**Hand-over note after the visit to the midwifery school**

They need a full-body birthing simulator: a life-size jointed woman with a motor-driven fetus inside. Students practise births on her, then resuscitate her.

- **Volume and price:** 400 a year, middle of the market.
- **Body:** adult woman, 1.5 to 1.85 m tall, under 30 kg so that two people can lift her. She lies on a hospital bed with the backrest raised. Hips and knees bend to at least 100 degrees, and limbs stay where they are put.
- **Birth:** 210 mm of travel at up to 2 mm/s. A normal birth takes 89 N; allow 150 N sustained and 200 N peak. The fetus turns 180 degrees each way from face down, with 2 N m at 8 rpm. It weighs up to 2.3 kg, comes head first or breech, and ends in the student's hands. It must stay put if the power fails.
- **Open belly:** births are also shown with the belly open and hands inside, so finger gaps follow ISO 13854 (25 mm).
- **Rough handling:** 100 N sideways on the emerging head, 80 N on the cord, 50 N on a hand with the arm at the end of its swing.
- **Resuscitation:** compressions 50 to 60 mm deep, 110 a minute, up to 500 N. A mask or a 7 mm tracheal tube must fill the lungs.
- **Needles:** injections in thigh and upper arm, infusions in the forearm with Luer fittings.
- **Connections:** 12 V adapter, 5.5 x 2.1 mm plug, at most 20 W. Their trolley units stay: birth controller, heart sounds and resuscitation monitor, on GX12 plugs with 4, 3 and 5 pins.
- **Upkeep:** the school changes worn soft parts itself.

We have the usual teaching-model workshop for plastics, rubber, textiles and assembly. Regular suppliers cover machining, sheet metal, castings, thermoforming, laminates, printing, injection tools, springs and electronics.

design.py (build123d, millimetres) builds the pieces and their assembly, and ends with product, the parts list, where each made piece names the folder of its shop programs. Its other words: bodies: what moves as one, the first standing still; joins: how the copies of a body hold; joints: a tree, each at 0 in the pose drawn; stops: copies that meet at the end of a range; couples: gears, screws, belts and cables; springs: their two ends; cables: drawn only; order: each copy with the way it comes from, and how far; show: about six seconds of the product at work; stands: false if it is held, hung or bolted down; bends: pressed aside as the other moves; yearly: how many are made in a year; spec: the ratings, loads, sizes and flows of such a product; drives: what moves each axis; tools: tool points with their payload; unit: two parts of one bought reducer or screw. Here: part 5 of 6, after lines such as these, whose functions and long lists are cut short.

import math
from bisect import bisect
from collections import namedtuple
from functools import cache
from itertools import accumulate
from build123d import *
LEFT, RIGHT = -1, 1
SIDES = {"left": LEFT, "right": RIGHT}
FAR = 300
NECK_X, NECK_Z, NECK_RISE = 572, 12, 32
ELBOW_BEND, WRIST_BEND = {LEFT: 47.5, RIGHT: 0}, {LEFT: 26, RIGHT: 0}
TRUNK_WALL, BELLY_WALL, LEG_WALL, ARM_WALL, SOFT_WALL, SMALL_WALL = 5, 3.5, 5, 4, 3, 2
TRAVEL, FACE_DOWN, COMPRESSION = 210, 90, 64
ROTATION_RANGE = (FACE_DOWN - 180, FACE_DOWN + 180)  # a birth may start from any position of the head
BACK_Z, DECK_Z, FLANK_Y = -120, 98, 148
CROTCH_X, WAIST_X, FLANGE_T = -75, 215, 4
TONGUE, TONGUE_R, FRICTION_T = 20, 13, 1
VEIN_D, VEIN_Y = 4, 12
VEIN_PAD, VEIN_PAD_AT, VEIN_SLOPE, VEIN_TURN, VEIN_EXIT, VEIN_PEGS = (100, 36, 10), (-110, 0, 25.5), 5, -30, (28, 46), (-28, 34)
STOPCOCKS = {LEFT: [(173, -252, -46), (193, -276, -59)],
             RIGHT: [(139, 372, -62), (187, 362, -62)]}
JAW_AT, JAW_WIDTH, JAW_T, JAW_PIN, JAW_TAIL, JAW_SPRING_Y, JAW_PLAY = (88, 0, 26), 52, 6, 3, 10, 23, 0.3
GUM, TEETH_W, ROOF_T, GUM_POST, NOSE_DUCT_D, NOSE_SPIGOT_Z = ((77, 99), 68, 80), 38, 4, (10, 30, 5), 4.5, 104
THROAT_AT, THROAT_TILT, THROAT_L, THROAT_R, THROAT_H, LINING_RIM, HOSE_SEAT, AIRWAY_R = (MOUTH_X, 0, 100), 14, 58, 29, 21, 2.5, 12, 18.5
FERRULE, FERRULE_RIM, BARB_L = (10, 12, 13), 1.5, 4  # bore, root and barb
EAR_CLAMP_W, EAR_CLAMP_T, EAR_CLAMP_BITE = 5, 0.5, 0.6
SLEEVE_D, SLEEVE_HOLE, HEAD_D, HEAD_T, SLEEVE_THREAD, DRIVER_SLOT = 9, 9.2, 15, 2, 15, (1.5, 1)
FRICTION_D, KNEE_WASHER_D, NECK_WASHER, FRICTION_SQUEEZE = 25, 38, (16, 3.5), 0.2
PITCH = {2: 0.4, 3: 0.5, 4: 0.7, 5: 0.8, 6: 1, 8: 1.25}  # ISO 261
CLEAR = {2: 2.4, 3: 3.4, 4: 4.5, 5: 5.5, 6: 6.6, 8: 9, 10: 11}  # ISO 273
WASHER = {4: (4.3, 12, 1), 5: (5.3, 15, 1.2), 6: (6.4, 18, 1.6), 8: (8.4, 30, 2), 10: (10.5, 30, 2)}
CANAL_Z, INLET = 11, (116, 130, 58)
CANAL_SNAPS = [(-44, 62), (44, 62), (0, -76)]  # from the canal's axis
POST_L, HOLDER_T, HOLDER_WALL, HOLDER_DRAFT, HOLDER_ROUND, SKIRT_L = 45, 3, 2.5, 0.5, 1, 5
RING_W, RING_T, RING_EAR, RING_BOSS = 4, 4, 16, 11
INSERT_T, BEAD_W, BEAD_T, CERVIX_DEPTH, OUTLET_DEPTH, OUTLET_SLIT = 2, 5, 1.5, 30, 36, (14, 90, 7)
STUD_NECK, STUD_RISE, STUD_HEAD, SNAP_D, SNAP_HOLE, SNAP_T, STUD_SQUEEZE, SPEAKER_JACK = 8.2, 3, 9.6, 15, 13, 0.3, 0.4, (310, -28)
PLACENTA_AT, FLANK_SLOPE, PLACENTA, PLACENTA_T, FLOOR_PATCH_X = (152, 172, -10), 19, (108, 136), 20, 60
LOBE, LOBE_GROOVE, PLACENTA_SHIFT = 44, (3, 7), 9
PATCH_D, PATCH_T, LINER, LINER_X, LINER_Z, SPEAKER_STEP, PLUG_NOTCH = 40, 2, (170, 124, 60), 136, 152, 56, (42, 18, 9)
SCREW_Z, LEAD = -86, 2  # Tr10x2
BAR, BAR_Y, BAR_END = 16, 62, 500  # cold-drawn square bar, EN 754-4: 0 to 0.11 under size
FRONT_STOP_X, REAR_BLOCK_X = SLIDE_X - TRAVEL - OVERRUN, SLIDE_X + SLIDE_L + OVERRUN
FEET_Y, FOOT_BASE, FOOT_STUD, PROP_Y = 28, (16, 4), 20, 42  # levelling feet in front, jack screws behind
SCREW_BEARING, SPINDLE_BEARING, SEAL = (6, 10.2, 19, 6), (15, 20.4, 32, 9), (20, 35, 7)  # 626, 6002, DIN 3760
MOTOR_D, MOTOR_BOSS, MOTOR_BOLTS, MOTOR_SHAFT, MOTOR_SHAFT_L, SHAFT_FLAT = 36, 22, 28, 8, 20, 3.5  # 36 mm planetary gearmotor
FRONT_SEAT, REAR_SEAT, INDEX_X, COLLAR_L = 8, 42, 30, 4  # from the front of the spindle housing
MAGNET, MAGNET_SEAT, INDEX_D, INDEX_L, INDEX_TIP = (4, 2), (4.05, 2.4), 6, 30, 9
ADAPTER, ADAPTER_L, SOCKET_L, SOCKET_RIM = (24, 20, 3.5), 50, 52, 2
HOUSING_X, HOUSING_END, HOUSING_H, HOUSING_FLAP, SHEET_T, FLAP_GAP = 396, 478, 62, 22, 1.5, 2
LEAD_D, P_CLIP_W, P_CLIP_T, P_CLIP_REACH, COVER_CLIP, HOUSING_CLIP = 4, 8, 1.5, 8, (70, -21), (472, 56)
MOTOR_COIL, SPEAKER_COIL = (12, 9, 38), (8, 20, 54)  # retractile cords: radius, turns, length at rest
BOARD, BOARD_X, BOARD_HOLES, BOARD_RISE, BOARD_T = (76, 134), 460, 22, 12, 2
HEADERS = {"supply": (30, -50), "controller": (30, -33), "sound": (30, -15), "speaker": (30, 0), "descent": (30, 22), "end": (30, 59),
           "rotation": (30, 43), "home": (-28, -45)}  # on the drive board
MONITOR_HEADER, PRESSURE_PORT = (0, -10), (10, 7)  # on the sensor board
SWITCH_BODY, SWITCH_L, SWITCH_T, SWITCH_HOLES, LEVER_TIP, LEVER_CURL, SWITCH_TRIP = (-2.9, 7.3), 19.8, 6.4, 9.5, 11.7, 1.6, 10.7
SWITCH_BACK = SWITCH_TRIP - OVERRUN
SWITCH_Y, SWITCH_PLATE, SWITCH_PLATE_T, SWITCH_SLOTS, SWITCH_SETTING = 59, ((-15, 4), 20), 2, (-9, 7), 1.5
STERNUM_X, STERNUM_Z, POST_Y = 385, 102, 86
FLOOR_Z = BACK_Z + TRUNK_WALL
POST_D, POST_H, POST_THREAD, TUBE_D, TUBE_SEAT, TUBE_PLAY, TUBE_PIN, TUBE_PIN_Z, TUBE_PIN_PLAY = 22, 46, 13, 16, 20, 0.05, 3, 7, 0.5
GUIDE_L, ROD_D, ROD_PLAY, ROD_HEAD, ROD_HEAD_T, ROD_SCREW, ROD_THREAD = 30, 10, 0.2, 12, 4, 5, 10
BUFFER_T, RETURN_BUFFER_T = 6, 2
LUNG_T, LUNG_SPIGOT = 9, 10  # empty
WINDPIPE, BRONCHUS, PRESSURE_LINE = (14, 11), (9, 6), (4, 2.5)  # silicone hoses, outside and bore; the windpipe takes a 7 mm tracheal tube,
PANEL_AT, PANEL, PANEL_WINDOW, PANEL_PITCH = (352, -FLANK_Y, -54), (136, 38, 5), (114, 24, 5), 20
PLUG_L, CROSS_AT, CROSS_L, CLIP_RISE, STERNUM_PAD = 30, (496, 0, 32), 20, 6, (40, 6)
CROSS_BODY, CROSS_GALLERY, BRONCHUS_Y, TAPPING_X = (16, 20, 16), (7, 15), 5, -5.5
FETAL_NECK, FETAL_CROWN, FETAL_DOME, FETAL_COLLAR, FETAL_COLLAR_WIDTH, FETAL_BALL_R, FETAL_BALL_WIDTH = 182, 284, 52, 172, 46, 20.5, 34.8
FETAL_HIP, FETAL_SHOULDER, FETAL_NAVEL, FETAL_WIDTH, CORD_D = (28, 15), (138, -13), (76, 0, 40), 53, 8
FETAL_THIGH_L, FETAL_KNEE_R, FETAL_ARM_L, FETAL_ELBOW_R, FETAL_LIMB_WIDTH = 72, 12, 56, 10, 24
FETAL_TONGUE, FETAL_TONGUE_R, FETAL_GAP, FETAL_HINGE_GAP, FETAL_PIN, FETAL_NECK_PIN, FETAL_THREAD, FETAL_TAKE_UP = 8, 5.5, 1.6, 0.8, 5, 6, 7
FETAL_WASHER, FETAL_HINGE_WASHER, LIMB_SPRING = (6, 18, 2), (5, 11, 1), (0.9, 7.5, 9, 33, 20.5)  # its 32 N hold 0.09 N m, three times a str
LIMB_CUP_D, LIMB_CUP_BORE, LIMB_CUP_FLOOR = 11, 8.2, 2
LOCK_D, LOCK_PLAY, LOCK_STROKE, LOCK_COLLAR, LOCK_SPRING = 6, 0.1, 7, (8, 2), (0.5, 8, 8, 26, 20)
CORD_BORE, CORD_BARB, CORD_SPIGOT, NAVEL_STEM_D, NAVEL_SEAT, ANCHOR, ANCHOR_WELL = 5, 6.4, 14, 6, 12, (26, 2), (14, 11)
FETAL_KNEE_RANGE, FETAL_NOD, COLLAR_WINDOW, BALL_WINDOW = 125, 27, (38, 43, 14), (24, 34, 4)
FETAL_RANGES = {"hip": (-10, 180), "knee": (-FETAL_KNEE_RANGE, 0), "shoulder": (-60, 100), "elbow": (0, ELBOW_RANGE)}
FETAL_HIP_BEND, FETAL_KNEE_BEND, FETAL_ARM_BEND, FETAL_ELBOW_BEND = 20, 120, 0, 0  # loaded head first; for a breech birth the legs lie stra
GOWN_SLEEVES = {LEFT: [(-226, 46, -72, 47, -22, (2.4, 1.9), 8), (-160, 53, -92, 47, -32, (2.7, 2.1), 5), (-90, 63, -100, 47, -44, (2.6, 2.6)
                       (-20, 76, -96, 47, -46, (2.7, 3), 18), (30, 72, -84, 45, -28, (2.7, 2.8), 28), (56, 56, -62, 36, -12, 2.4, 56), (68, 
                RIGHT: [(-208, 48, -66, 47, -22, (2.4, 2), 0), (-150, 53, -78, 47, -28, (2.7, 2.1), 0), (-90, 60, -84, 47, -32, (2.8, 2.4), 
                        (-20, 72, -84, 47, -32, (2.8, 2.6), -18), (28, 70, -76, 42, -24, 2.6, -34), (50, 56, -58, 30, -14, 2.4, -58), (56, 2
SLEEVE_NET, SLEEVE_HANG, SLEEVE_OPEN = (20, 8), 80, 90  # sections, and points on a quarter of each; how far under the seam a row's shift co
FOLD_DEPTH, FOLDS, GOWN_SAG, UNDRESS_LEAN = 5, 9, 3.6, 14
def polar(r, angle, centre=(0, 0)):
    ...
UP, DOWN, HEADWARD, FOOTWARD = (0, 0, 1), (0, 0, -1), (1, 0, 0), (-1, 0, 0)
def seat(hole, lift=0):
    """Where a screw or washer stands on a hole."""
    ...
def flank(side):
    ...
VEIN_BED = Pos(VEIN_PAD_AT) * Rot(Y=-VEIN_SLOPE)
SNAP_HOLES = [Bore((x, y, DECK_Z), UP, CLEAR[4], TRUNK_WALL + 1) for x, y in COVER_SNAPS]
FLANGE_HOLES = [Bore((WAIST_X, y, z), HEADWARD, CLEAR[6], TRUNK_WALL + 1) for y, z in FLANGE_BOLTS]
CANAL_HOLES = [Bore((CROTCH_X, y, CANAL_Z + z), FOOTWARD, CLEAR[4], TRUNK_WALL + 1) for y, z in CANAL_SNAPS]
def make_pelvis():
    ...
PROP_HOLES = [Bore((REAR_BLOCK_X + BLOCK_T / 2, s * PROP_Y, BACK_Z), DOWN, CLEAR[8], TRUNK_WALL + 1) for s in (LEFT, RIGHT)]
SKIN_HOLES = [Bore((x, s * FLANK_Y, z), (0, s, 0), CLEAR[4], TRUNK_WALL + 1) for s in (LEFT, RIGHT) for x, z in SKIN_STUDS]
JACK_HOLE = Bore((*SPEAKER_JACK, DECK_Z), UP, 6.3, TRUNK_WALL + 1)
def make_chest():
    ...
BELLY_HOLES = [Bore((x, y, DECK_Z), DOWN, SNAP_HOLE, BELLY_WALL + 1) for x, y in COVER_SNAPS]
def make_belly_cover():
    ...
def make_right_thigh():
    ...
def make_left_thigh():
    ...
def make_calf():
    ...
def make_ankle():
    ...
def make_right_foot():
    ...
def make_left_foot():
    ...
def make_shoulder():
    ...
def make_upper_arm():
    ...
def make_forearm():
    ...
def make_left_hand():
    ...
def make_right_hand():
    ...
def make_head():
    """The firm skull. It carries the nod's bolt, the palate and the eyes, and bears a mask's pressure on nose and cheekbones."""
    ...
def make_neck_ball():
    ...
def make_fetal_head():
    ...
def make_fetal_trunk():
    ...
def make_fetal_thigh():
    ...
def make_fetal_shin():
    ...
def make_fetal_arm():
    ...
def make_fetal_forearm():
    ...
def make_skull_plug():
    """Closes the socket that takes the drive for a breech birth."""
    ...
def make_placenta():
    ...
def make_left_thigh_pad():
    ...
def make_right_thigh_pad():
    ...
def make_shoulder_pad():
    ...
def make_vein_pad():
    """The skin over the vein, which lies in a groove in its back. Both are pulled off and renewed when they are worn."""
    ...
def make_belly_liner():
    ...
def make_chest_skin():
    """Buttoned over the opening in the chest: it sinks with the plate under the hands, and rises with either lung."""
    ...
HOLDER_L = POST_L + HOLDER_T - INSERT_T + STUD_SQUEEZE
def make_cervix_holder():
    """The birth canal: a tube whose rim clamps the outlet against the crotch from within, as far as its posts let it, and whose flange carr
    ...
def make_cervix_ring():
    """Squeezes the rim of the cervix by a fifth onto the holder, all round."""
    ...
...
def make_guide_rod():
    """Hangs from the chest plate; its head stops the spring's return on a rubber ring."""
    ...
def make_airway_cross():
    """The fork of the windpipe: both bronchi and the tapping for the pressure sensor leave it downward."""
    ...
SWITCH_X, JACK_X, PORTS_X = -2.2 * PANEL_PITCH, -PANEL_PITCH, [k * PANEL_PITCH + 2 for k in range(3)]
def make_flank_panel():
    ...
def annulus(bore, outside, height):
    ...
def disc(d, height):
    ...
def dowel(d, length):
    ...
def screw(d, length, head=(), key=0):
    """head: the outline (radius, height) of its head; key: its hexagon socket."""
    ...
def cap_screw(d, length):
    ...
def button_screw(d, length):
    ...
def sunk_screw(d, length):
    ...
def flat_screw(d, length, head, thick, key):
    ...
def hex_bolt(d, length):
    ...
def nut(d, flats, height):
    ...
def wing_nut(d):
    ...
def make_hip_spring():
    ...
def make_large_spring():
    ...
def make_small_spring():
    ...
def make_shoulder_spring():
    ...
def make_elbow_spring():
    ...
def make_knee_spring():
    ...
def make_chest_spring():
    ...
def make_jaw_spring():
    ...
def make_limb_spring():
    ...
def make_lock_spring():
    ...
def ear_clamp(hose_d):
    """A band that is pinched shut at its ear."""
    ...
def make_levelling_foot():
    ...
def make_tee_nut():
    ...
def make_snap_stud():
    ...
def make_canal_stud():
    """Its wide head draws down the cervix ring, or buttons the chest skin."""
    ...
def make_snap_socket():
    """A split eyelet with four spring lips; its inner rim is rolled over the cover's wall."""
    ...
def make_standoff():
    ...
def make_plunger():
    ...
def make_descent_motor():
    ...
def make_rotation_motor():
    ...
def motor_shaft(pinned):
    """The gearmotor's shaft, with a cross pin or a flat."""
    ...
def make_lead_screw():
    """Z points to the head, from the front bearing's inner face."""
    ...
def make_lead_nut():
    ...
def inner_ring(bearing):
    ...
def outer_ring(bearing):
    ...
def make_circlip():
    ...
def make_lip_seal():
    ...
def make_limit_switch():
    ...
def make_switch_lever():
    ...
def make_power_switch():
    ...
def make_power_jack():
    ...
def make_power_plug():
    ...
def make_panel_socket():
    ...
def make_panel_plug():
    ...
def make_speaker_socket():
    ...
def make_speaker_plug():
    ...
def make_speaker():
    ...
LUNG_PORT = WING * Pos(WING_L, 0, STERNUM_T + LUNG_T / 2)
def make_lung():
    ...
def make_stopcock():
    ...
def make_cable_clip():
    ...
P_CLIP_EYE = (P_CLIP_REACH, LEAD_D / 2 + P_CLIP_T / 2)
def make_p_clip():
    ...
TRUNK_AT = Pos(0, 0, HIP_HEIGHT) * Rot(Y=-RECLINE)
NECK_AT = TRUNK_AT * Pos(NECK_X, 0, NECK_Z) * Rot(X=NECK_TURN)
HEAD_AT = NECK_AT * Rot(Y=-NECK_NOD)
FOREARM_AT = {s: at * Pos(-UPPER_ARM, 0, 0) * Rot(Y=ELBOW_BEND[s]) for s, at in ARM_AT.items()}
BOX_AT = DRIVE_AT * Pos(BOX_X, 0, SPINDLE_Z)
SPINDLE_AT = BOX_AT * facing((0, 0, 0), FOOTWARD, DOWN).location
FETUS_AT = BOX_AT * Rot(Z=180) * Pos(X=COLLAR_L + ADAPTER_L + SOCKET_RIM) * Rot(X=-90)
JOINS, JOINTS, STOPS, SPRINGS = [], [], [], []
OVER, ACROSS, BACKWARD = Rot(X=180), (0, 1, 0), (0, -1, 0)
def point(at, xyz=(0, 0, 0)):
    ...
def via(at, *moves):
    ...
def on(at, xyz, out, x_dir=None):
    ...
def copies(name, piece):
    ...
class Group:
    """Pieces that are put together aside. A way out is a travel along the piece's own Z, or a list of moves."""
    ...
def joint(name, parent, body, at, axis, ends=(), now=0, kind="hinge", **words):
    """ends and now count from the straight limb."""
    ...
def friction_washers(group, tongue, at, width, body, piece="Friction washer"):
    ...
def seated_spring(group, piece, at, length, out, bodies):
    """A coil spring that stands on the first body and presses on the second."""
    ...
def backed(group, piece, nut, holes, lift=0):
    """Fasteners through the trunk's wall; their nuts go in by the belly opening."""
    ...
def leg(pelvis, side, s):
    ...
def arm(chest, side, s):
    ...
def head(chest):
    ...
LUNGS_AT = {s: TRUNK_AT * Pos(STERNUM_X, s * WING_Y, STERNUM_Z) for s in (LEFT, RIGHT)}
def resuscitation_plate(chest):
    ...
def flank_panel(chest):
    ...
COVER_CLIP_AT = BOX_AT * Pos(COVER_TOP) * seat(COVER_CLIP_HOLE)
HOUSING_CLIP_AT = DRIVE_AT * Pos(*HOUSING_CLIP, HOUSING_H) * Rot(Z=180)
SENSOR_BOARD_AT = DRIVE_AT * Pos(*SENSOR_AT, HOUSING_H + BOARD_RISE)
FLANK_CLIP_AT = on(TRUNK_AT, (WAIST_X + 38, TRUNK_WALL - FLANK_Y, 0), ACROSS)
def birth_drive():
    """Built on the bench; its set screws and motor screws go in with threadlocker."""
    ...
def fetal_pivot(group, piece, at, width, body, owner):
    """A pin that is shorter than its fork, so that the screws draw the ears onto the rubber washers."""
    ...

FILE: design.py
def fetal_joint(side, name, parent, body, at, now, pair):
    """In the womb a limb has its whole range when the fetus faces the belly opening and the next joint is bent out of the way."""
    other, angle = {"hip": ("knee", FETAL_KNEE_BEND - FETAL_KNEE_RANGE), "knee": ("hip", 100), "shoulder": ("elbow", 85), "elbow": ("shoulder", -35)}[name]
    room = {"rotation": ROTATION_RANGE[0], "descent": 20, f"fetal {side} {other}": angle}
    joint(f"fetal {side} {name}", parent, body, at, ACROSS, FETAL_RANGES[name], now, holds_by=pair, after=room)


def backbone(at, shell):
    core = Group("fetus core", "fetus")
    core.put("Spine", at, glue=core.put("Fetal socket", at * Pos(Z=-SOCKET_RIM), glue=shell))
    return core


def skull_core(at, shell):
    core = Group("fetal head core", "fetal head")
    clevis = core.put("Neck clevis", at)
    seated_spring(core, "Lock spring", at * Pos(Z=LOCK_SPRING_Z), LOCK_SPRING[4], 30, ("fetal head", "neck lock"))
    pin = core.put("Lock pin", at, 70, "neck lock")
    socket = core.put("Fetal socket", at * Pos(Z=FETAL_CROWN + SOCKET_RIM) * OVER, -40, glue=shell)
    JOINS.append([clevis, socket, "glue"])
    joint("neck lock", "fetal head", "neck lock", at * Pos(Z=LOCK_SPRING_Z), DOWN, (0, LOCK_STROKE), kind="slide")
    STOPS.extend([{"joint": "neck lock", "at": 0, "between": [pin, socket]}, {"joint": "neck lock", "at": LOCK_STROKE, "between": [pin, "Spine-1"]}])
    return core


def fetus():
    baby, spine, neck = Group("fetus"), on(FETUS_AT, (0, 0, 0), HEADWARD), FETUS_AT * Pos(X=FETAL_NECK)
    trunk, crown = baby.put("Fetal trunk", FETUS_AT), spine * Pos(Z=FETAL_CROWN + SOCKET_RIM)
    baby.take(backbone(spine, trunk), via(spine, (0, 0, -200)))
    baby.put("Navel stem", spine * seat(NAVEL_HOLE, -NAVEL_SEAT), 60, glue="Spine-1")
    washer = friction_washers(baby, trunk, neck, FETAL_BALL_WIDTH, "fetus", "Fetal washer")
    skull = baby.put("Fetal head", FETUS_AT, via(FETUS_AT, (60, 0, 0)), "fetal head")
    baby.take(skull_core(spine, skull), via(spine, (0, 0, 120)))
    baby.put("Skull plug", crown, body="fetal head", press="Fetal socket-2")
    # The neck's pin runs through both shells and the clevis: it lets the head nod, and passes push and turn on to it.
    fetal_pivot(baby, "Fetal neck pin", neck, FETAL_COLLAR_WIDTH, "fetal head", skull)
    joint("fetal neck", "fetus", "fetal head", neck, ACROSS, (-FETAL_NOD, FETAL_NOD), holds_by=[washer, skull], after={"descent": TRAVEL})
    for (root, upper, middle, lower), (x, z), length, swing, bend in (
            (("hip", "thigh", "knee", "shin"), FETAL_HIP, FETAL_THIGH_L, FETAL_HIP_BEND, -FETAL_KNEE_BEND),
            (("shoulder", "arm", "elbow", "forearm"), FETAL_SHOULDER, FETAL_ARM_L, FETAL_ARM_BEND, FETAL_ELBOW_BEND)):
        axle = FETUS_AT * Pos(x, 0, z)
        baby.put("Fetal axle", on(axle, (0, 0, 0), ACROSS), FETAL_AXLE_L, press=trunk)
        for side, s in SIDES.items():
            near, far, flat = f"fetal {side} {upper}", f"fetal {side} {lower}", on(axle, (0, s * FETAL_WIDTH / 2, 0), (0, s, 0))
            near_at = axle * Pos(Y=s * ((FETAL_WIDTH + FETAL_LIMB_WIDTH) / 2 + FETAL_GAP)) * Rot(Y=swing)
            far_at = near_at * Pos(X=-length) * Rot(Y=bend)
            limb = Group(near)
            washer = friction_washers(limb, limb.put(f"Fetal {lower}", far_at, body=far), far_at, FETAL_TONGUE, far, "Fetal hinge washer")
            fork = limb.put(f"Fetal {upper}", near_at, via(near_at * Rot(Y=bend / 2), (40, 0, 0)))
            fetal_pivot(limb, "Fetal limb pin", far_at, FETAL_LIMB_WIDTH, near, fork)
            limb.put("Limb cup", flat * Pos(Z=FETAL_GAP), glue=fork)
            root_washer = baby.put("Fetal washer", flat, glue=trunk)
            baby.take(limb, via(flat, (0, 0, 40)))
            seated_spring(baby, "Limb spring", flat * Pos(Z=FETAL_GAP + LIMB_CUP_FLOOR), LIMB_SPRING[4], 30, (near, "fetus"))
            baby.put("Limb screw", flat * Pos(Z=(FETAL_AXLE_L - FETAL_WIDTH) / 2), 10)
            fetal_joint(side, root, "fetus", near, near_at, swing, [root_washer, fork])
            fetal_joint(side, middle, near, far, far_at, bend, [washer, fork])
    return baby


PATCHES_AT = [TRUNK_AT * Pos(FLOOR_PATCH_X, 0, FLOOR_Z - FRICTION_SQUEEZE),
              *(TRUNK_AT * flank(s).location * Pos(Z=FRICTION_SQUEEZE - TRUNK_WALL) * OVER for s in (LEFT, RIGHT))]
PLACENTA_ON = PATCHES_AT[-1] * Pos(PLACENTA_SHIFT, 0, PATCH_T)


def lower_body():
    pelvis = Group("lower body", "trunk")

    def canal(x, out):
        return on(TRUNK_AT, (CROTCH_X + TRUNK_WALL + x, 0, CANAL_Z), out, (0, out[0], 0))

    pelvis.put("Pelvis", TRUNK_AT)
    backed(pelvis, "Snap stud", "Stud nut", SNAP_HOLES[:-1])
    way_out, holder_at = via(TRUNK_AT, (150, 0, 0), (0, 0, 200)), canal(INSERT_T - STUD_SQUEEZE, HEADWARD)
    pelvis.put("Outlet insert", canal(INSERT_T, FOOTWARD), way_out)
    tube = Group("birth canal", "trunk")
    tube.put("Cervix holder", holder_at)
    tube.put("Cervix", canal(2 * INSERT_T - STUD_SQUEEZE + HOLDER_L, FOOTWARD), -50)
    tube.put("Cervix ring", holder_at * Pos(Z=HOLDER_L + INSERT_T - STUD_SQUEEZE))
    for spot in CANAL_SNAPS:
        tube.put("Canal post", holder_at * Pos(*spot, STUD_SQUEEZE - INSERT_T), -60)
        tube.put("Canal stud", holder_at * Pos(*spot, HOLDER_L + RING_T))
    pelvis.take(tube, way_out)
    pelvis.screws("Canal screw", TRUNK_AT, CANAL_HOLES)
    for side, s in SIDES.items():
        leg(pelvis, side, s)
    for at in PATCHES_AT:
        patch = pelvis.put("Patch", at, via(at, (0, 0, 120)) + via(TRUNK_AT, (0, 0, 200)), glue="Pelvis-1")
    afterbirth = Group("afterbirth", "trunk")
    anchor = afterbirth.put("Cord anchor", PLACENTA_ON)
    afterbirth.put("Cord clamp", PLACENTA_ON * Pos(Z=ANCHOR_WELL[1] - EAR_CLAMP_W))
    JOINS.append([anchor, afterbirth.put("Placenta", PLACENTA_ON, glue=patch), "glue"])
    pelvis.take(afterbirth, via(TRUNK_AT, (0, -140, 0), (0, 0, 200)))
    return pelvis


HAND_OFF, GOWN_OFF, COVER_OFF = {"left elbow": -ELBOW_BEND[LEFT]}, 1400, 800
UNBUTTONED = {f"{side} sleeve": SLEEVE_OPEN for side in SIDES}
COVER_AT = TRUNK_AT * Pos(Z=SNAP_T)
SPEAKER_AT = COVER_AT * Pos(LINER_X + SPEAKER_STEP, 0, LINER_Z - PATCH_T) * OVER


def belly():
    """The loudspeaker is shut in: the heart is heard through the cover, with a stethoscope."""
    cover = Group("belly cover")
    cover.put("Belly cover", COVER_AT)
    for hole in BELLY_HOLES:
        cover.put("Snap socket", TRUNK_AT * Pos(hole.at), -20, stake="Belly cover-1")
    cover.put("Belly liner", COVER_AT, -100, glue="Belly cover-1")
    for k in (-1, 0, 1):
        patch = cover.put("Patch", COVER_AT * Pos(LINER_X + k * SPEAKER_STEP, 0, LINER_Z) * OVER, 80, glue="Belly liner-1")
    cover.put("Speaker", SPEAKER_AT, 80, glue=patch)
    joint("belly cover", "trunk", "belly cover", TRUNK_AT * Pos(LINER_X, 0, DECK_Z), UP, (0, COVER_OFF), kind="slide", loose=True, after=HAND_OFF | UNBUTTONED | {"gown": GOWN_OFF})
    return cover


def manikin():
    chest = Group("manikin", "trunk")
    chest.put("Chest", TRUNK_AT)
    flank_panel(chest)
    head(chest)
    for side, s in SIDES.items():
        arm(chest, side, s)
    chest.put("Cable clip", FLANK_CLIP_AT, via(TRUNK_AT, (0, 80, 0), (0, 0, 150)), glue="Chest-1")
    resuscitation_plate(chest)
    backed(chest, "Snap stud", "Stud nut", SNAP_HOLES[-1:])
    backed(chest, "Speaker socket", "Speaker socket nut", [JACK_HOLE])
    chest.take(birth_drive(), via(TRUNK_AT, (0, 0, 8), (-FAR, 0, 0)))  # its headers lie bare behind the hood, and are plugged through the chest opening
    chest.screws("Jack screw", TRUNK_AT, PROP_HOLES)  # run up through her back until they meet the rear block: they take the tilt of the push off the flange's lugs
    chest.put("Airway cross", TRUNK_AT * Pos(CROSS_AT), via(TRUNK_AT, (-9, 0, 22), (-9, 0, 10), (-14, 0, 0), (0, 0, 100)))
    chest.put("Chest skin", TRUNK_AT, 140)
    backed(chest, "Canal stud", "Stud nut", SKIN_HOLES)

    def flange_fasteners(piece, lift, turn, clear):
        for hole in FLANGE_HOLES:
            at = TRUNK_AT * seat(hole, lift) * turn
            out = via(at, (0, 0, clear)) + via(TRUNK_AT, (0, -0.27 * hole.at[1], 0), (0, 0, 200))
            chest.put("Small washer", at, out)
            chest.put(piece, at * Pos(Z=WASHER[6][2]), out)

    flange_fasteners("Flange bolt", FLANGE_T + TRUNK_WALL, Location(), 31)
    chest.put("Ball plunger", SPINDLE_AT * seat(plunger_hole(COLLAR_L)), via(TRUNK_AT, (0, -20, 0), (-100, 0, 0)), "fetus", press="Spindle-1")
    adapter, adapter_at = Group("adapter", "fetus"), SPINDLE_AT * Pos(Z=COLLAR_L)
    adapter.put("Adapter", adapter_at, snap="Ball plunger-1")
    adapter.put("Ball plunger", adapter_at * seat(plunger_hole(ADAPTER_L)), press="Adapter-1", snap="Fetal socket-1")
    chest.take(adapter, via(SPINDLE_AT, (0, 0, 120)))
    chest.take(fetus(), via(SPINDLE_AT, (0, 0, FAR)))
    chest.take(lower_body(), via(TRUNK_AT, (-22, 0, 0), (0, 0, -14), (-FAR, 0, 0)))
    flange_fasteners("Tee nut", -TRUNK_WALL, OVER, 17)
    chest.put("Speaker plug", TRUNK_AT * seat(JACK_HOLE), body="belly cover")
    chest.take(belly(), via(TRUNK_AT, (0, 0, 8), (0, 20, 8), (0, FAR, 0)))
    gown_at = TRUNK_AT * Pos(Z=-GOWN_SAG)
    chest.steps.append({"put": [chest.place(piece, gown_at, piece.lower()) for piece in ("Gown", "Left sleeve", "Right sleeve")], "in_place": "tied"})
    for side, s in SIDES.items():
        for spot in STOPCOCKS[s]:
            chest.put("Stopcock", on(TRUNK_AT, spot, (0, s, 0), UP), body=f"{side} forearm")
    joint("gown", "trunk", "gown", TRUNK_AT * Rot(X=-UNDRESS_LEAN), UP, (0, GOWN_OFF), kind="slide", loose=True, after=HAND_OFF | UNBUTTONED)
    for side, s in SIDES.items():
        cuff, _, _, top, *_ = GOWN_SLEEVES[s][0]
        sleeve, seam = f"{side.capitalize()} sleeve-1", gown_at * sleeve_frame(s) * Pos(cuff / 2, 0, top)
        joint(f"{side} sleeve", "gown", f"{side} sleeve", seam, (s, 0, 0), (0, SLEEVE_OPEN), flexes=sleeve, holds_by=[sleeve, "Gown-1"])
    return chest.steps


ORDER = manikin()


# ======== Cables and hoses

def cable(d, finish, *runs):
    """Each run is a body, its frame and the points that the cable passes on it."""
    bodies = [body for body, _, *spots in runs for _ in spots]
    spots = [Vector(point(at, spot)) for _, at, *rest in runs for spot in rest]
    legs = [(b - a).normalized() for a, b in zip(spots, spots[1:])]
    ways = [(a + b).normalized() for a, b in zip(legs[:1] + legs, legs + legs[-1:])]
    return {"d": d, "finish": finish, "through": [[body, list(spot), [round(v, 3) for v in to]] for body, spot, to in zip(bodies, spots, ways)]}


def in_trunk(*spots):
    return "trunk", TRUNK_AT, *spots


def header(name, side=LEFT, shift=0):
    """The last points of a lead, from one side down into its plug on the drive board."""
    x, y = HEADERS[name]
    top = SCREW_Z + BAR + BOARD_RISE + BOARD_T
    return [(BOARD_X + x, y + shift + side * back, top + rise) for back, rise in ((13, 17), (4, 12), (0, 1))]


def coiled(radius, turns, length):
    """A retractile cord at rest, along X."""
    return [(length * k / (6 * turns), *polar(radius, 60 * k)) for k in range(6 * turns + 1)]


def through_clip(body, at, *steps):
    return body, at, *((x, *P_CLIP_EYE) for x in steps)


def lane(k, name, shift=0):
    """Leads run side by side along her left flank, and turn in behind the housing."""
    y, z, end = -102 - 4.5 * k, -42 + 2 * k, header(name, LEFT, shift)
    return (450, y, -44), (478, y + 4, -43), (end[0][0] + 2 * k, y + 26, z), *end


def behind_panel(x, depth, k):
    x, (_, y, z) = PANEL_AT[0] + x, PANEL_AT
    return (x, y - SHEET_T + depth, z), (x + 1, y + depth + 6, z), (x + 20, -102 - 4.5 * k, z)


def outer_lead(k, x, finish):
    """It leaves under the gown and lies on the bed."""
    x, (_, y, z) = PANEL_AT[0] + x, PANEL_AT
    return cable(4, finish, in_trunk((x, y - SHEET_T - PLUG_L, z), (x, -190, z - 5), (x - 2, -200, -80), (x - 8, -240, -100), (x - 30, -330, -108), (x - 60 + 8 * k, -410, -100)))


SWITCH_TAGS = SWITCH_BACK - SWITCH_BODY[0]
BRONCHUS_LOOP = [(0, 0, 0), (0, 0, -6), (2, 4, -19), (8, 15, -30), (15, 30, -33), (22, 44, -28), (26, 55, -15)]  # from its barb on the cross
VEIN_LOOP = [*((*polar(VEIN_Y, a, (VEIN_TURN, 0)), VEIN_D / 2) for a in (180, 170, 135, 100, 90)), (VEIN_TURN + 4, VEIN_Y, VEIN_D / 2),
             *((VEIN_EXIT[0] + x, VEIN_Y, VEIN_D / 2 + z) for x, z in ((-8, 0), (-2, 0), (9, 4), (16, 13), (19, 23)))]
VEIN_TAILS = {LEFT: [[(236, -188, 104), (232, -214, 54), (200, -230, 18), (178, -247, -8)], [(225, -192, 82), (230, -226, 46), (226, -246, 4), (204, -266, -20)]],
              RIGHT: [[(165, 334, 27), (149, 362, 13), (140, 371, -18)], [(179, 342, 18), (185, 358, 4), (187, 362, -20)]]}
CABLES = [
    cable(1.6, "red plastic", in_trunk(*behind_panel(JACK_X - 1.5, 13, 0)[:2], *behind_panel(SWITCH_X + 2.5, 17, 0)[1::-1])),
    cable(1.6, "red plastic", in_trunk(*behind_panel(SWITCH_X - 2.5, 17, 0), (STERNUM_X, -102, -46), *lane(0, "supply", -2))),
    cable(1.6, "black plastic", in_trunk(*behind_panel(JACK_X + 1.5, 13, 1), *lane(1, "supply", 2))),
    cable(3, "grey plastic", in_trunk(*behind_panel(PORTS_X[0], 9, 2), *lane(2, "controller"))),
    cable(3, "grey plastic", in_trunk(*behind_panel(PORTS_X[1], 9, 3), *lane(3, "sound"))),
    cable(3, "grey plastic", in_trunk(*behind_panel(PORTS_X[2], 9, 0)[:2], (400, -126, -38), (412, -108, -26), (422, -90, -6)),
          ("trunk", SENSOR_BOARD_AT * Pos(MONITOR_HEADER), (-3, -15, 20), (0, -2, 13), (0, 0, BOARD_T + 1))),
    cable(3.5, "black plastic", in_trunk((498, MOTOR_D / 2, SCREW_Z), (500, 34, -84), (506, 48, -68), (502, 48, -46), *header("descent", RIGHT))),
    # the rotation motor's coiled lead is gripped at both ends, and stays taut above the drive over the whole descent
    cable(LEAD_D, "black plastic", ("carriage", TRUNK_AT, (465, 0, -7), (461, 3, -16), (448, 10, -18), (412, 16, -17), (398, 26, -16), (397, 37, -4)),
          through_clip("carriage", COVER_CLIP_AT, -6, -4, 4), ("carriage", TRUNK_AT * Pos(425, 48, -6) * Rot(X=180), *coiled(*MOTOR_COIL)),
          through_clip("trunk", HOUSING_CLIP_AT, 4, -4, -7), in_trunk((489, 45, -32), header("rotation")[-1])),
    cable(2, "black plastic", ("carriage", BOX_AT * Pos(X=INDEX_X), (0, INDEX_TIP + INDEX_L, 0), (2, 46, -1), (14, 48, -8)),
          ("carriage", TRUNK_AT, (392, 30, -16), (410, 10, -16), (448, 5, -16), (460, 1, -14), (464, 0, -7))),
    cable(2, "grey plastic", in_trunk((REAR_BLOCK_X + SWITCH_TAGS, -SWITCH_Y, -63), (402, -SWITCH_Y, -61), (418, -63, -44), *header("home"))),
    cable(2, "grey plastic", in_trunk((FRONT_STOP_X - SWITCH_TAGS, SWITCH_Y, -63), (95, 64, -62), (96, 80, -62), (116, 85, -61), (WAIST_X, 88, -54), (340, 104, -58), (440, 104, -56),
                                      (476, 100, -46), (489, 86, -40), *header("end", RIGHT))),
    cable(2.5, "black plastic", in_trunk((*SPEAKER_JACK, DECK_Z - 14), (311, -34, 77), (316, -60, 80), (304, -104, 70), (262, -130, 40)),
          ("trunk", FLANK_CLIP_AT, (0, -12, CLIP_RISE), (0, 0, CLIP_RISE), (0, 12, CLIP_RISE)), in_trunk((276, -126, -34), (380, -120, -44), *lane(4, "speaker"))),
    # the loudspeaker's coiled lead draws out to a metre: it is plugged into the open deck while the cover lies beside her
    cable(2.5, "black plastic", ("trunk", TRUNK_AT * seat(JACK_HOLE), (0, 0, 11), (-2, 0, 19), (-10, 0, 24)),
          ("belly cover", on(TRUNK_AT, (292, -20, 126), UP, FOOTWARD), *coiled(*SPEAKER_COIL)), ("belly cover", SPEAKER_AT, (38, 16, 8), (28, 2, 3), (15, 0, 3))),
    *(outer_lead(k, x, "white plastic" if k else "black plastic") for k, x in enumerate((JACK_X, *PORTS_X))),
    # windpipe, bronchi and the pressure line; the cross hangs in them. The windpipe's corrugations draw out 30, twice what the nod asks
    cable(WINDPIPE[0], "clear", ("head", HEAD_AT * MOUTH_AT * LARYNX, (0, 0, FERRULE_RIM), (0, 0, HOSE_SEAT)),
          ("neck", NECK_AT, *((x, 0, AIRWAY_R) for x in (0, -NECK_RISE, -NECK_RISE - 10))), ("trunk", TRUNK_AT * Pos(CROSS_AT), (CROSS_L + 3, 0, 0), (CROSS_L, 0, 0))),

    # each bronchus is cut 170 long and hangs in a loop, which rolls as its lung sinks with the plate
    *(cable(BRONCHUS[0], "clear", ("trunk", TRUNK_AT * Pos(CROSS_AT) * Pos(0, s * BRONCHUS_Y, -CROSS_L), *((x, s * y, z) for x, y, z in BRONCHUS_LOOP)),
            ("sternum", at * LUNG_PORT * Pos(X=LUNG_SPIGOT), (20, 0, -4), (6, 0, 0), (0, 0, 0))) for s, at in LUNGS_AT.items()),
    # the pressure line passes under the left wing's lowest place
    cable(PRESSURE_LINE[0], "clear", ("trunk", TRUNK_AT * Pos(CROSS_AT) * Pos(TAPPING_X, 0, -CROSS_L), (0, 0, 0), (0, 0, -6), (-1, -8, -19), (-3, -30, -25), (-12, -52, -20)),
          ("trunk", SENSOR_BOARD_AT * Pos(PRESSURE_PORT), (24, -15, 13), (13, -14, 21), (4, -6, 21), (0, 0, 10), (0, 0, BOARD_T + 1))),
    # each forearm's vein is one loop between two stopcocks, in the groove of its pad
    *(cable(VEIN_D, "#e0b030 plastic", (f"{side} forearm", FOREARM_AT[s] * VEIN_BED, *((x, half * y, z) for x, y, z in VEIN_LOOP)),
            (f"{side} forearm", TRUNK_AT, *hanging, Vector(stopcock) + (0, 0, CROSS_L), Vector(stopcock) + (0, 0, CROSS_L / 2)))
      for side, s in SIDES.items() for half, hanging, stopcock in zip((-1, 1), VEIN_TAILS[s], STOPCOCKS[s])),
    # the umbilical cord, a silicone hose 8 x 5
    cable(CORD_D, "#c9b4d6 plastic", ("trunk", PLACENTA_ON, (0, 0, ANCHOR[1]), (0, 0, PLACENTA_T + 6), (0, 0, PLACENTA_T + 18)),
          in_trunk((110, 96, 20), (84, 70, 76), (70, 10, 104), (100, -56, 92), (160, -92, 50)), ("fetus", FETUS_AT, *(Vector(FETAL_NAVEL) + (0, 0, z) for z in (30, 10, -CORD_SPIGOT)))),
]

if __name__ == "__main__":
    assembly = Compound(children=[
        *copies("Pelvis", make_pelvis()),  # Pelvis
        *copies("Chest", make_chest()),  # Chest
        *copies("Belly cover", make_belly_cover()),  # Belly cover
        *copies("Left thigh", make_left_thigh()),  # Left thigh
        *copies("Right thigh", make_right_thigh()),  # Right thigh
        *copies("Calf", make_calf()),  # Calf
        *copies("Ankle", make_ankle()),  # Ankle
        *copies("Left foot", make_left_foot()),  # Left foot
        *copies("Right foot", make_right_foot()),  # Right foot
        *copies("Shoulder", make_shoulder()),  # Shoulder
        *copies("Upper arm", make_upper_arm()),  # Upper arm
        *copies("Forearm", make_forearm()),  # Forearm
        *copies("Left hand", make_left_hand()),  # Left hand
        *copies("Right hand", make_right_hand()),  # Right hand
        *copies("Head", make_head()),  # Head
        *copies("Face skin", make_face_skin()),  # Face skin
        *copies("Neck ball", make_neck_ball()),  # Neck ball
        *copies("Cervix", make_cervix()),  # Cervix
        *copies("Outlet insert", make_outlet_insert()),  # Outlet insert
        *copies("Fetal head", make_fetal_head()),  # Fetal head
        *copies("Fetal trunk", make_fetal_trunk()),  # Fetal trunk
        *copies("Fetal thigh", make_fetal_thigh()),  # Fetal thigh
        *copies("Fetal shin", make_fetal_shin()),  # Fetal shin
        *copies("Fetal arm", make_fetal_arm()),  # Fetal arm
        *copies("Fetal forearm", make_fetal_forearm()),  # Fetal forearm
        *copies("Left ear", make_left_ear()),  # Left ear
        *copies("Right ear", make_right_ear()),  # Right ear
        *copies("Skull plug", make_skull_plug()),  # Skull plug
        *copies("Placenta", make_placenta()),  # Placenta
        *copies("Mouth lining", make_mouth_lining()),  # Mouth lining
        *copies("Left thigh pad", make_left_thigh_pad()),  # Left thigh pad
        *copies("Right thigh pad", make_right_thigh_pad()),  # Right thigh pad
        *copies("Shoulder pad", make_shoulder_pad()),  # Shoulder pad
        *copies("Vein pad", make_vein_pad()),  # Vein pad
        *copies("Chest skin", make_chest_skin()),  # Chest skin
        *copies("Belly liner", make_belly_liner()),  # Belly liner
        *copies("Hip shoe", make_hip_shoe()),  # Hip shoe
        *copies("Friction disc", make_friction_disc()),  # Friction disc
        *copies("Cervix holder", make_cervix_holder()),  # Cervix holder
        *copies("Palate", make_palate()),  # Palate
        *copies("Jaw", make_jaw()),  # Jaw
        *copies("Airway cross", make_airway_cross()),  # Airway cross
        *copies("Windpipe ferrule", make_windpipe_ferrule()),  # Windpipe ferrule
        *copies("Cord anchor", make_cord_anchor()),  # Cord anchor
        *copies("Navel stem", make_navel_stem()),  # Navel stem
        *copies("Knuckle", make_knuckle()),  # Knuckle
        *copies("Slide", make_slide()),  # Slide
        *copies("Knee sleeve", make_knee_sleeve()),  # Knee sleeve
        *copies("Shin sleeve", make_shin_sleeve()),  # Shin sleeve
        *copies("Ankle sleeve", make_ankle_sleeve()),  # Ankle sleeve
        *copies("Wrist sleeve", make_wrist_sleeve()),  # Wrist sleeve
        *copies("Hip spacer", make_hip_spacer()),  # Hip spacer
        *copies("Twist spacer", make_twist_spacer()),  # Twist spacer
        *copies("Neck spacer", make_neck_spacer()),  # Neck spacer
        *copies("Fetal axle", make_fetal_axle()),  # Fetal axle
        *copies("Fetal limb pin", make_fetal_limb_pin()),  # Fetal limb pin
        *copies("Fetal neck pin", make_fetal_neck_pin()),  # Fetal neck pin
        *copies("Limb cup", make_limb_cup()),  # Limb cup
        *copies("Spindle", make_spindle()),  # Spindle
        *copies("Coupling", make_coupling()),  # Coupling
        *copies("Guide rod", make_guide_rod()),  # Guide rod
        *copies("Guide tube", make_guide_tube()),  # Guide tube
        *copies("Spring post", make_spring_post()),  # Spring post
        *copies("Guide bar", make_guide_bar()),  # Guide bar
        *copies("Bearing block", make_bearing_block()),  # Bearing block
        *copies("Motor block", make_motor_block()),  # Motor block
        *copies("Carriage", make_carriage()),  # Carriage
        *copies("Spindle housing", make_spindle_housing()),  # Spindle housing
        *copies("Adapter", make_adapter()),  # Adapter
        *copies("Fetal socket", make_fetal_socket()),  # Fetal socket
        *copies("Spine", make_spine()),  # Spine
        *copies("Neck clevis", make_neck_clevis()),  # Neck clevis
        *copies("Lock pin", make_lock_pin()),  # Lock pin
        *copies("Flange", make_flange()),  # Flange
        *copies("Drive housing", make_drive_housing()),  # Drive housing
        *copies("Carriage cover", make_carriage_cover()),  # Carriage cover
        *copies("Screw guard", make_screw_guard()),  # Screw guard
        *copies("Motor plate", make_motor_plate()),  # Motor plate
        *copies("Flank panel", make_flank_panel()),  # Flank panel
        *copies("Chest base", make_chest_base()),  # Chest base
        *copies("Chest plate", make_chest_plate()),  # Chest plate
        *copies("Stop plate", make_stop_plate()),  # Stop plate
        *copies("Switch plate", make_switch_plate()),  # Switch plate
        *copies("Cervix ring", make_cervix_ring()),  # Cervix ring
        *copies("Hip spring", make_hip_spring()),  # Hip spring
        *copies("Large spring", make_large_spring()),  # Large spring
        *copies("Small spring", make_small_spring()),  # Small spring
        *copies("Shoulder spring", make_shoulder_spring()),  # Shoulder spring
        *copies("Elbow spring", make_elbow_spring()),  # Elbow spring
        *copies("Knee spring", make_knee_spring()),  # Knee spring
        *copies("Chest spring", make_chest_spring()),  # Chest spring
        *copies("Jaw spring", make_jaw_spring()),  # Jaw spring
        *copies("Limb spring", make_limb_spring()),  # Limb spring
        *copies("Lock spring", make_lock_spring()),  # Lock spring
        *copies("Drive board", make_drive_board()),  # Drive board
        *copies("Sensor board", make_sensor_board()),  # Sensor board
        *copies("Eye", make_eye()),  # Eye
        *copies("Pupil insert", make_pupil_insert()),  # Pupil insert
        *copies("Wig", make_wig()),  # Wig
        *copies("Gown", make_gown()),  # Gown
        *copies("Left sleeve", make_left_sleeve()),  # Left sleeve
        *copies("Right sleeve", make_right_sleeve()),  # Right sleeve
        *copies("Patch", disc(PATCH_D, PATCH_T)),  # Patch
        *copies("Sternum pad", disc(*STERNUM_PAD)),  # Sternum pad
        *copies("Tee nut", make_tee_nut()),  # Tee nut
        *copies("Snap stud", make_snap_stud()),  # Snap stud
        *copies("Snap socket", make_snap_socket()),  # Snap socket
        *copies("Standoff", make_standoff()),  # Standoff
        *copies("Descent motor", make_descent_motor()),  # Descent motor
        *copies("Rotation motor", make_rotation_motor()),  # Rotation motor
        *copies("Lead screw", make_lead_screw()),  # Lead screw
        *copies("Lead nut", make_lead_nut()),  # Lead nut
        *copies("Circlip", make_circlip()),  # Circlip
        *copies("Lip seal", make_lip_seal()),  # Lip seal
        *copies("Limit switch", make_limit_switch()),  # Limit switch
        *copies("Switch lever", make_switch_lever()),  # Switch lever
        *copies("Power switch", make_power_switch()),  # Power switch
        *copies("Power plug", make_power_plug()),  # Power plug
        *copies("Speaker", make_speaker()),  # Speaker
        *copies("Speaker socket", make_speaker_socket()),  # Speaker socket
        *copies("Speaker plug", make_speaker_plug()),  # Speaker plug
        *copies("Stopcock", make_stopcock()),  # Stopcock
        *copies("Lung", make_lung()),  # Lung
        *copies("Cable clip", make_cable_clip()),  # Cable clip
        *copies("P-clip", make_p_clip()),  # P-clip
        *copies("Levelling foot", make_levelling_foot()),  # Levelling foot
        *copies("Canal stud", make_canal_stud()),  # Canal stud
        *copies("Ball plunger", make_plunger()),  # Ball plunger
        *copies("Index magnet", disc(*MAGNET)),  # Index magnet
        *copies("Index sensor", screw(INDEX_D, INDEX_L)),  # Index sensor
        *copies("Descent motor shaft", motor_shaft(pinned=False)),  # Descent motor shaft
        *copies("Rotation motor shaft", motor_shaft(pinned=True)),  # Rotation motor shaft
        *copies("Power socket", make_power_jack()),  # Power socket
        *copies("Lead socket", make_panel_socket()),  # Lead socket
        *copies("Lead plug", make_panel_plug()),  # Lead plug
        *copies("Sound socket", make_panel_socket()),  # Sound socket
        *copies("Sound plug", make_panel_plug()),  # Sound plug
        *copies("Monitor socket", make_panel_socket()),  # Monitor socket
        *copies("Monitor plug", make_panel_plug()),  # Monitor plug
        *copies("Windpipe clamp", ear_clamp(WINDPIPE[0] + 2 * SMALL_WALL)),  # Windpipe clamp
        *copies("Cord clamp", ear_clamp(CORD_D)),  # Cord clamp
        *copies("Chest buffer", annulus(CLEAR[ROD_D], TUBE_D, BUFFER_T)),  # Chest buffer
        *copies("Return buffer", annulus(ROD_D - ROD_PLAY, ROD_HEAD, RETURN_BUFFER_T)),  # Return buffer
        *copies("Screw bearing inner ring", inner_ring(SCREW_BEARING)),  # Screw bearing inner ring
        *copies("Screw bearing outer ring", outer_ring(SCREW_BEARING)),  # Screw bearing outer ring
        *copies("Spindle bearing inner ring", inner_ring(SPINDLE_BEARING)),  # Spindle bearing inner ring
        *copies("Spindle bearing outer ring", outer_ring(SPINDLE_BEARING)),  # Spindle bearing outer ring
        *copies("Friction washer", annulus(SLEEVE_HOLE, FRICTION_D, FRICTION_T + FRICTION_SQUEEZE)),  # Friction washer
        *copies("Knee washer", annulus(SLEEVE_HOLE, KNEE_WASHER_D, FRICTION_T + FRICTION_SQUEEZE)),  # Knee washer
        *copies("Neck washer", annulus(SLEEVE_HOLE, *NECK_WASHER)),  # Neck washer
        *copies("Fetal washer", annulus(*FETAL_WASHER)),  # Fetal washer
        *copies("Fetal hinge washer", annulus(*FETAL_HINGE_WASHER)),  # Fetal hinge washer
        *copies("Large washer", annulus(*WASHER[8])),  # Large washer
        *copies("Small washer", annulus(*WASHER[6])),  # Small washer
        *copies("Shoe washer", annulus(*WASHER[10])),  # Shoe washer
        *copies("Stop washer", annulus(*WASHER[4])),  # Stop washer
        *copies("Large wing nut", wing_nut(8)),  # Large wing nut
        *copies("Large lock nut", nut(8, 13, 9.2)),  # Large lock nut
        *copies("Small lock nut", nut(6, 10, 7)),  # Small lock nut
        *copies("Stop nut", nut(4, 7, 5)),  # Stop nut
        *copies("Stop plate nut", nut(5, 8, 6.2)),  # Stop plate nut
        *copies("Stop plate washer", annulus(*WASHER[5])),  # Stop plate washer
        *copies("Standoff nut", nut(3, 5.5, 2.4)),  # Standoff nut
        *copies("Panel nut", nut(3, 5.5, 2.4)),  # Panel nut
        *copies("Stud nut", nut(4, 7, 2)),  # Stud nut
        *copies("Foot nut", nut(5, 8, 2.5)),  # Foot nut
        *copies("Sensor nut", nut(6, 10, 3)),  # Sensor nut
        *copies("Speaker socket nut", nut(6, 10, 3)),  # Speaker socket nut
        *copies("Power socket nut", nut(8, 13, 4)),  # Power socket nut
        *copies("Lead socket nut", nut(12, 15, 3)),  # Lead socket nut
        *copies("Canal post", nut(4, 7, POST_L)),  # Canal post
        *copies("Hip bolt", hex_bolt(8, 70)),  # Hip bolt
        *copies("Flange bolt", hex_bolt(6, 30)),  # Flange bolt
        *copies("Shoulder stud", screw(8, 75)),  # Shoulder stud
        *copies("Jaw pin", dowel(JAW_PIN, JAW_WIDTH + 2 * ROOF_T)),  # Jaw pin
        *copies("Tube pin", dowel(TUBE_PIN, POST_D)),  # Tube pin
        *copies("Pivot screw", flat_screw(6, 12, HEAD_D, HEAD_T, 4)),  # Pivot screw
        *copies("Limb screw", flat_screw(3, 6, 8, 1.2, 2)),  # Limb screw
        *copies("Canal screw", flat_screw(4, 20, 12, HEAD_T, 2.5)),  # Canal screw
        *copies("Swivel screw", cap_screw(6, 40)),  # Swivel screw
        *copies("Stop screw", cap_screw(5, 8)),  # Stop screw
        *copies("Travel stop", cap_screw(4, 8)),  # Travel stop
        *copies("Jack screw", screw(6, 20, key=3)),  # Jack screw
        *copies("Neck stop screw", cap_screw(4, 12)),  # Neck stop screw
        *copies("Foot screw", cap_screw(5, 30)),  # Foot screw
        *copies("Motor screw", cap_screw(3, 16)),  # Motor screw
        *copies("Nut screw", cap_screw(3, 10)),  # Nut screw
        *copies("Plate screw", cap_screw(3, 8)),  # Plate screw
        *copies("Switch screw", cap_screw(2, 8)),  # Switch screw
        *copies("Block screw", button_screw(5, 25)),  # Block screw
        *copies("Bar screw", button_screw(5, 16)),  # Bar screw
        *copies("Base screw", flat_screw(6, 10, HEAD_D, HEAD_T, 4)),  # Base screw
        *copies("Panel screw", button_screw(3, 10)),  # Panel screw
        *copies("Cover screw", button_screw(3, 6)),  # Cover screw
        *copies("Sunk screw", sunk_screw(4, 12)),  # Sunk screw
        *copies("Rod screw", sunk_screw(ROD_SCREW, 12)),  # Rod screw
        *copies("Post screw", sunk_screw(6, 16)),  # Post screw
        *copies("Set screw", screw(4, 4, key=2)),  # Set screw
    ])


# ======== Product

def made(material, finish, *names, **words):
    return {name: {"folder": name.lower().replace(" ", "_"), "material": material, "finish": finish, **words} for name in names}


def bought(what, material, finish, *names, **words):
    return {name: {"bought": what, "material": material, "finish": finish, **words} for name in names}


def thread(d, start, end, male=False, pitch=None):
    return [{"male": male, "d": d, "pitch": pitch or PITCH[d], "from": [0, 0, start], "to": [0, 0, end]}]


def connector(kind, pins):
    return (bought(f"GX12 panel socket, {pins} pins", "zinc", "chrome", f"{kind} socket", grams=6, threads=thread(12, 0, -9, True, 1) + thread(12, 2, 8, True, 1))
            | bought(f"GX12 cable plug, {pins} pins", "zinc", "chrome", f"{kind} plug", grams=10, threads=thread(12, 2.5, 8, pitch=1)))


SKIN, BRIGHT, DARK = "#e6bfae plastic", "zinc steel", "blackened steel"
DESCENT_MOTOR = "DC motor with 36 mm planetary gear, 12 V 0.8 A, 100:1, 60 rpm, 0.6 N m, with Hall encoder"
ROTATION_MOTOR = "DC motor with 36 mm planetary gear, 12 V 0.8 A, 721:1, 8 rpm, 3 N m, with Hall encoder and cross pin 3 x 14"
MOTOR_THREADS = [{"male": False, "d": 3, "pitch": PITCH[3], "from": [*h.at[1:], 0], "to": [*h.at[1:], -6]} for h in MOTOR_HOLES]
SCREW_SET = "lead screw Tr10x2 with machined ends and bronze flange nut"
PATIENT_GOWN = "open-backed cotton patient gown with press-stud sleeves"
MICROSWITCH = "subminiature microswitch 5 A with simulated roller lever"
STANDARD = {"Hip bolt": "ISO4017 M8x70", "Flange bolt": "ISO4017 M6x30", "Shoulder stud": "ROD M8x75", "Jaw pin": "ISO2338 3x60",
            "Swivel screw": "ISO4762 M6x40", "Stop screw": "ISO4762 M5x8", "Foot screw": "ISO4762 M5x30", "Motor screw": "ISO4762 M3x16", "Nut screw": "ISO4762 M3x10",
            "Plate screw": "ISO4762 M3x8", "Switch screw": "ISO4762 M2x8", "Block screw": "ISO7380 M5x25", "Bar screw": "ISO7380 M5x16",
            "Cover screw": "ISO7380 M3x6", "Sunk screw": "ISO10642 M4x12", "Set screw": "ISO4026 M4x4", "Panel screw": "ISO7380 M3x10", "Panel nut": "ISO4032 M3",
            "Stud nut": "ISO4035 M4", "Foot nut": "ISO4035 M5", "Speaker socket nut": "ISO4035 M6x0.5", "Neck stop screw": "ISO4762 M4x12", "Tube pin": "ISO2338 3x22",
            "Large lock nut": "ISO7040 M8", "Small lock nut": "ISO7040 M6", "Stop nut": "ISO10511 M4", "Standoff nut": "ISO4032 M3", "Power socket nut": "ISO4035 M8x1",
            "Screw bearing inner ring": "BEARING 626", "Screw bearing outer ring": "BEARING 626", "Spindle bearing inner ring": "BEARING 6002",
            "Spindle bearing outer ring": "BEARING 6002", "Power switch": "SWITCH rocker", "Power socket": "JACK 5.5x2.1", "Index magnet": "MAGNET 4x2",
            "Sensor nut": "ISO4035 M6", "Rod screw": "ISO10642 M5x12", "Post screw": "ISO10642 M6x16", "Travel stop": "ISO4762 M4x8", "Stop plate nut": "ISO7040 M5"}
PIECES = {
    **made("PVC", SKIN, "Pelvis", "Chest", "Belly cover", "Left thigh", "Right thigh", "Calf", "Ankle", "Left foot", "Right foot", "Shoulder", "Upper arm", "Forearm",
           "Left hand", "Right hand", "Head", "Neck ball", "Fetal head", "Fetal trunk", "Fetal thigh", "Fetal shin", "Fetal arm", "Fetal forearm"),
    **made("silicone", SKIN, "Face skin", "Left ear", "Right ear", "Cervix", "Outlet insert", "Skull plug", "Vein pad", "Chest skin"),
    **made("rubber NR", "#8c1f35 plastic", "Placenta", "Mouth lining"),
    **made("foam", SKIN, "Left thigh pad", "Right thigh pad", "Shoulder pad", "Belly liner"),
    **made("rubber NBR", "black rubber", "Friction disc"),
    **made("ABS", SKIN, "Cervix holder"),
    **made("PA12", "white plastic", "Palate", "Jaw", "Windpipe ferrule", "Cord anchor", "Navel stem"),
    **made("resin", "white plastic", "Airway cross"),
    **made("acetal (POM)", "white plastic", "Slide", "Hip shoe"),
    **made("brass C360", "brass", "Guide tube"),
    **made("free-cutting steel 11SMnPb30", DARK, "Knee sleeve", "Shin sleeve", "Ankle sleeve", "Wrist sleeve"),
    **made("stainless steel 303", "stainless steel", "Fetal axle", "Fetal limb pin", "Fetal neck pin", "Spindle", "Coupling", "Guide rod", "Lock pin", "Twist spacer"),
    **made("aluminium 6061-T6", "aluminium", "Knuckle", "Spring post", "Guide bar", "Bearing block", "Motor block", "Carriage", "Spindle housing", "Adapter", "Fetal socket",
           "Neck spacer", "Limb cup", "Spine", "Neck clevis"),
    **made("aluminium 5052-H32", "aluminium", "Motor plate", "Flank panel"),
    **made("stainless steel 304", "stainless steel", "Flange", "Drive housing", "Carriage cover", "Screw guard", "Chest base", "Chest plate", "Hip spacer",
           "Stop plate", "Switch plate", "Cervix ring"),
    **made("spring steel", "steel", "Hip spring", "Large spring", "Small spring", "Shoulder spring", "Elbow spring", "Knee spring", "Chest spring", "Jaw spring",
           "Limb spring", "Lock spring"),
    **made("FR4", "green", "Drive board", "Sensor board"),
    **{name: {"bought": what} for name, what in STANDARD.items()},
    **bought("oval acrylic manikin eye 32 x 19 with a seat for pupil inserts", "acrylic", "white plastic", "Eye"),
    **bought("exchangeable pupil insert 13 for manikin eyes, brown", "acrylic", "#35251f plastic", "Pupil insert"),
    **bought("short synthetic wig with hook and loop strips in its cap", "fabric", "#251b18 fabric", "Wig", grams=110),
    **bought(PATIENT_GOWN, "fabric", "#d9e0d0 fabric", "Gown", grams=150),
    **bought(PATIENT_GOWN, "fabric", "#d9e0d0 fabric", "Left sleeve", "Right sleeve", grams=15),
    **bought("pair of self-adhesive hook and loop discs 40", "fabric", "white fabric", "Patch", grams=1),
    **bought("self-adhesive foam disc 40 x 6", "foam", "dark grey foam", "Sternum pad"),
    **bought("rubber washer 9 x 25 x 1.2", "rubber NBR", SKIN, "Friction washer"),
    **bought("rubber washer 9 x 38 x 1.2", "rubber NBR", SKIN, "Knee washer"),
    **bought("rubber washer 9 x 16 x 3.5", "rubber NBR", "black rubber", "Neck washer"),
    **bought("rubber washer 6 x 18 x 2", "rubber NBR", SKIN, "Fetal washer"),
    **bought("rubber washer 5 x 11 x 1", "rubber NBR", SKIN, "Fetal hinge washer"),
    **bought("rubber buffer ring 11 x 16 x 6", "rubber NBR", "black rubber", "Chest buffer"),
    **bought("square-section rubber ring 9.8 x 12 x 2", "rubber NBR", "black rubber", "Return buffer"),
    **bought("stepless ear clamp 16 to 18.5, band 5 x 0.5", "stainless steel 304", "stainless steel", "Windpipe clamp"),
    **bought("stepless ear clamp 7 to 8.7, band 5 x 0.5", "stainless steel 304", "stainless steel", "Cord clamp"),
    **bought("flat-point socket set screw M6 x 20 with locking patch", "mild steel S235", BRIGHT, "Jack screw", threads=thread(6, 0, -20, True)),
    **bought("wide washer ISO 7093 5.3 x 15 x 1.2", "mild steel S235", BRIGHT, "Stop plate washer"),
    **bought("mudguard washer 8.4 x 30 x 2", "mild steel S235", BRIGHT, "Large washer"),
    **bought("mudguard washer 10.5 x 30 x 2", "mild steel S235", BRIGHT, "Shoe washer"),
    **bought("wide washer ISO 7093 4.3 x 12 x 1", "mild steel S235", BRIGHT, "Stop washer"),
    **bought("self-locking wing nut M8 with nylon insert", "mild steel S235", BRIGHT, "Large wing nut", threads=thread(8, 0, 10.4)),
    **bought("wide washer ISO 7093 6.4 x 18 x 1.6", "mild steel S235", BRIGHT, "Small washer"),
    **bought("flat-head connector screw M6 x 12 with locking patch", "mild steel S235", DARK, "Pivot screw", threads=thread(6, 0, -12, True)),
    **bought("flat-head connector screw M6 x 10", "mild steel S235", BRIGHT, "Base screw", threads=thread(6, 0, -10, True)),
    **bought("wafer-head screw M3 x 6 with locking patch", "stainless steel 304", "stainless steel", "Limb screw", threads=thread(3, 0, -6, True)),
    **bought("wafer-head screw M4 x 20, head 12", "stainless steel 304", "stainless steel", "Canal screw", threads=thread(4, 0, -20, True)),
    **bought("T-knob with through thread M6", "PA6", "black plastic", "Tee nut", threads=thread(6, 0, 14)),
    **bought("screw-in snap stud M4 x 10", "brass C360", "chrome", "Snap stud", threads=thread(4, 0, -10, True)),
    **bought("screw-in button stud M4 x 14, head 15", "brass C360", "chrome", "Canal stud", threads=thread(4, 0, -14, True)),
    **bought("eyelet snap socket 15", "brass C260", "chrome", "Snap socket", flexible=True, set=True),
    **bought("levelling foot M5 x 20, hexagon base 16", "mild steel S235", BRIGHT, "Levelling foot", threads=thread(5, 0, -FOOT_STUD, True)),
    **bought("hexagon spacer M4 x 45, tapped through", "brass C360", "chrome", "Canal post", threads=thread(4, 0, POST_L)),
    **bought("hexagon spacer M3 x 12, male and female", "brass C360", "brass", "Standoff", threads=thread(3, 0, -6, True) + thread(3, BOARD_RISE, BOARD_RISE - 7)),
    **bought("press-in spring ball plunger 4 x 6", "stainless steel 304", "stainless steel", "Ball plunger"),
    **bought(DESCENT_MOTOR, "mild steel S235", BRIGHT, "Descent motor", grams=330, threads=MOTOR_THREADS),
    **bought(DESCENT_MOTOR, "steel C45", "steel", "Descent motor shaft", grams=12),
    **bought(ROTATION_MOTOR, "mild steel S235", BRIGHT, "Rotation motor", grams=370, threads=MOTOR_THREADS),
    **bought(ROTATION_MOTOR, "steel C45", "steel", "Rotation motor shaft", grams=12),
    **bought(SCREW_SET, "stainless steel 304", "stainless steel", "Lead screw"),
    **bought(SCREW_SET, "phosphor bronze", "bronze", "Lead nut"),
    **bought("circlip DIN 471 15 x 1", "spring steel", DARK, "Circlip", flexible=True),
    **bought("shaft seal 20 x 35 x 7 NBR", "rubber NBR", "black rubber", "Lip seal"),
    **bought(MICROSWITCH, "PBT-GF30", "black plastic", "Limit switch", grams=2),

    **bought(MICROSWITCH, "stainless spring steel 301", "stainless steel", "Switch lever", flexible=True),
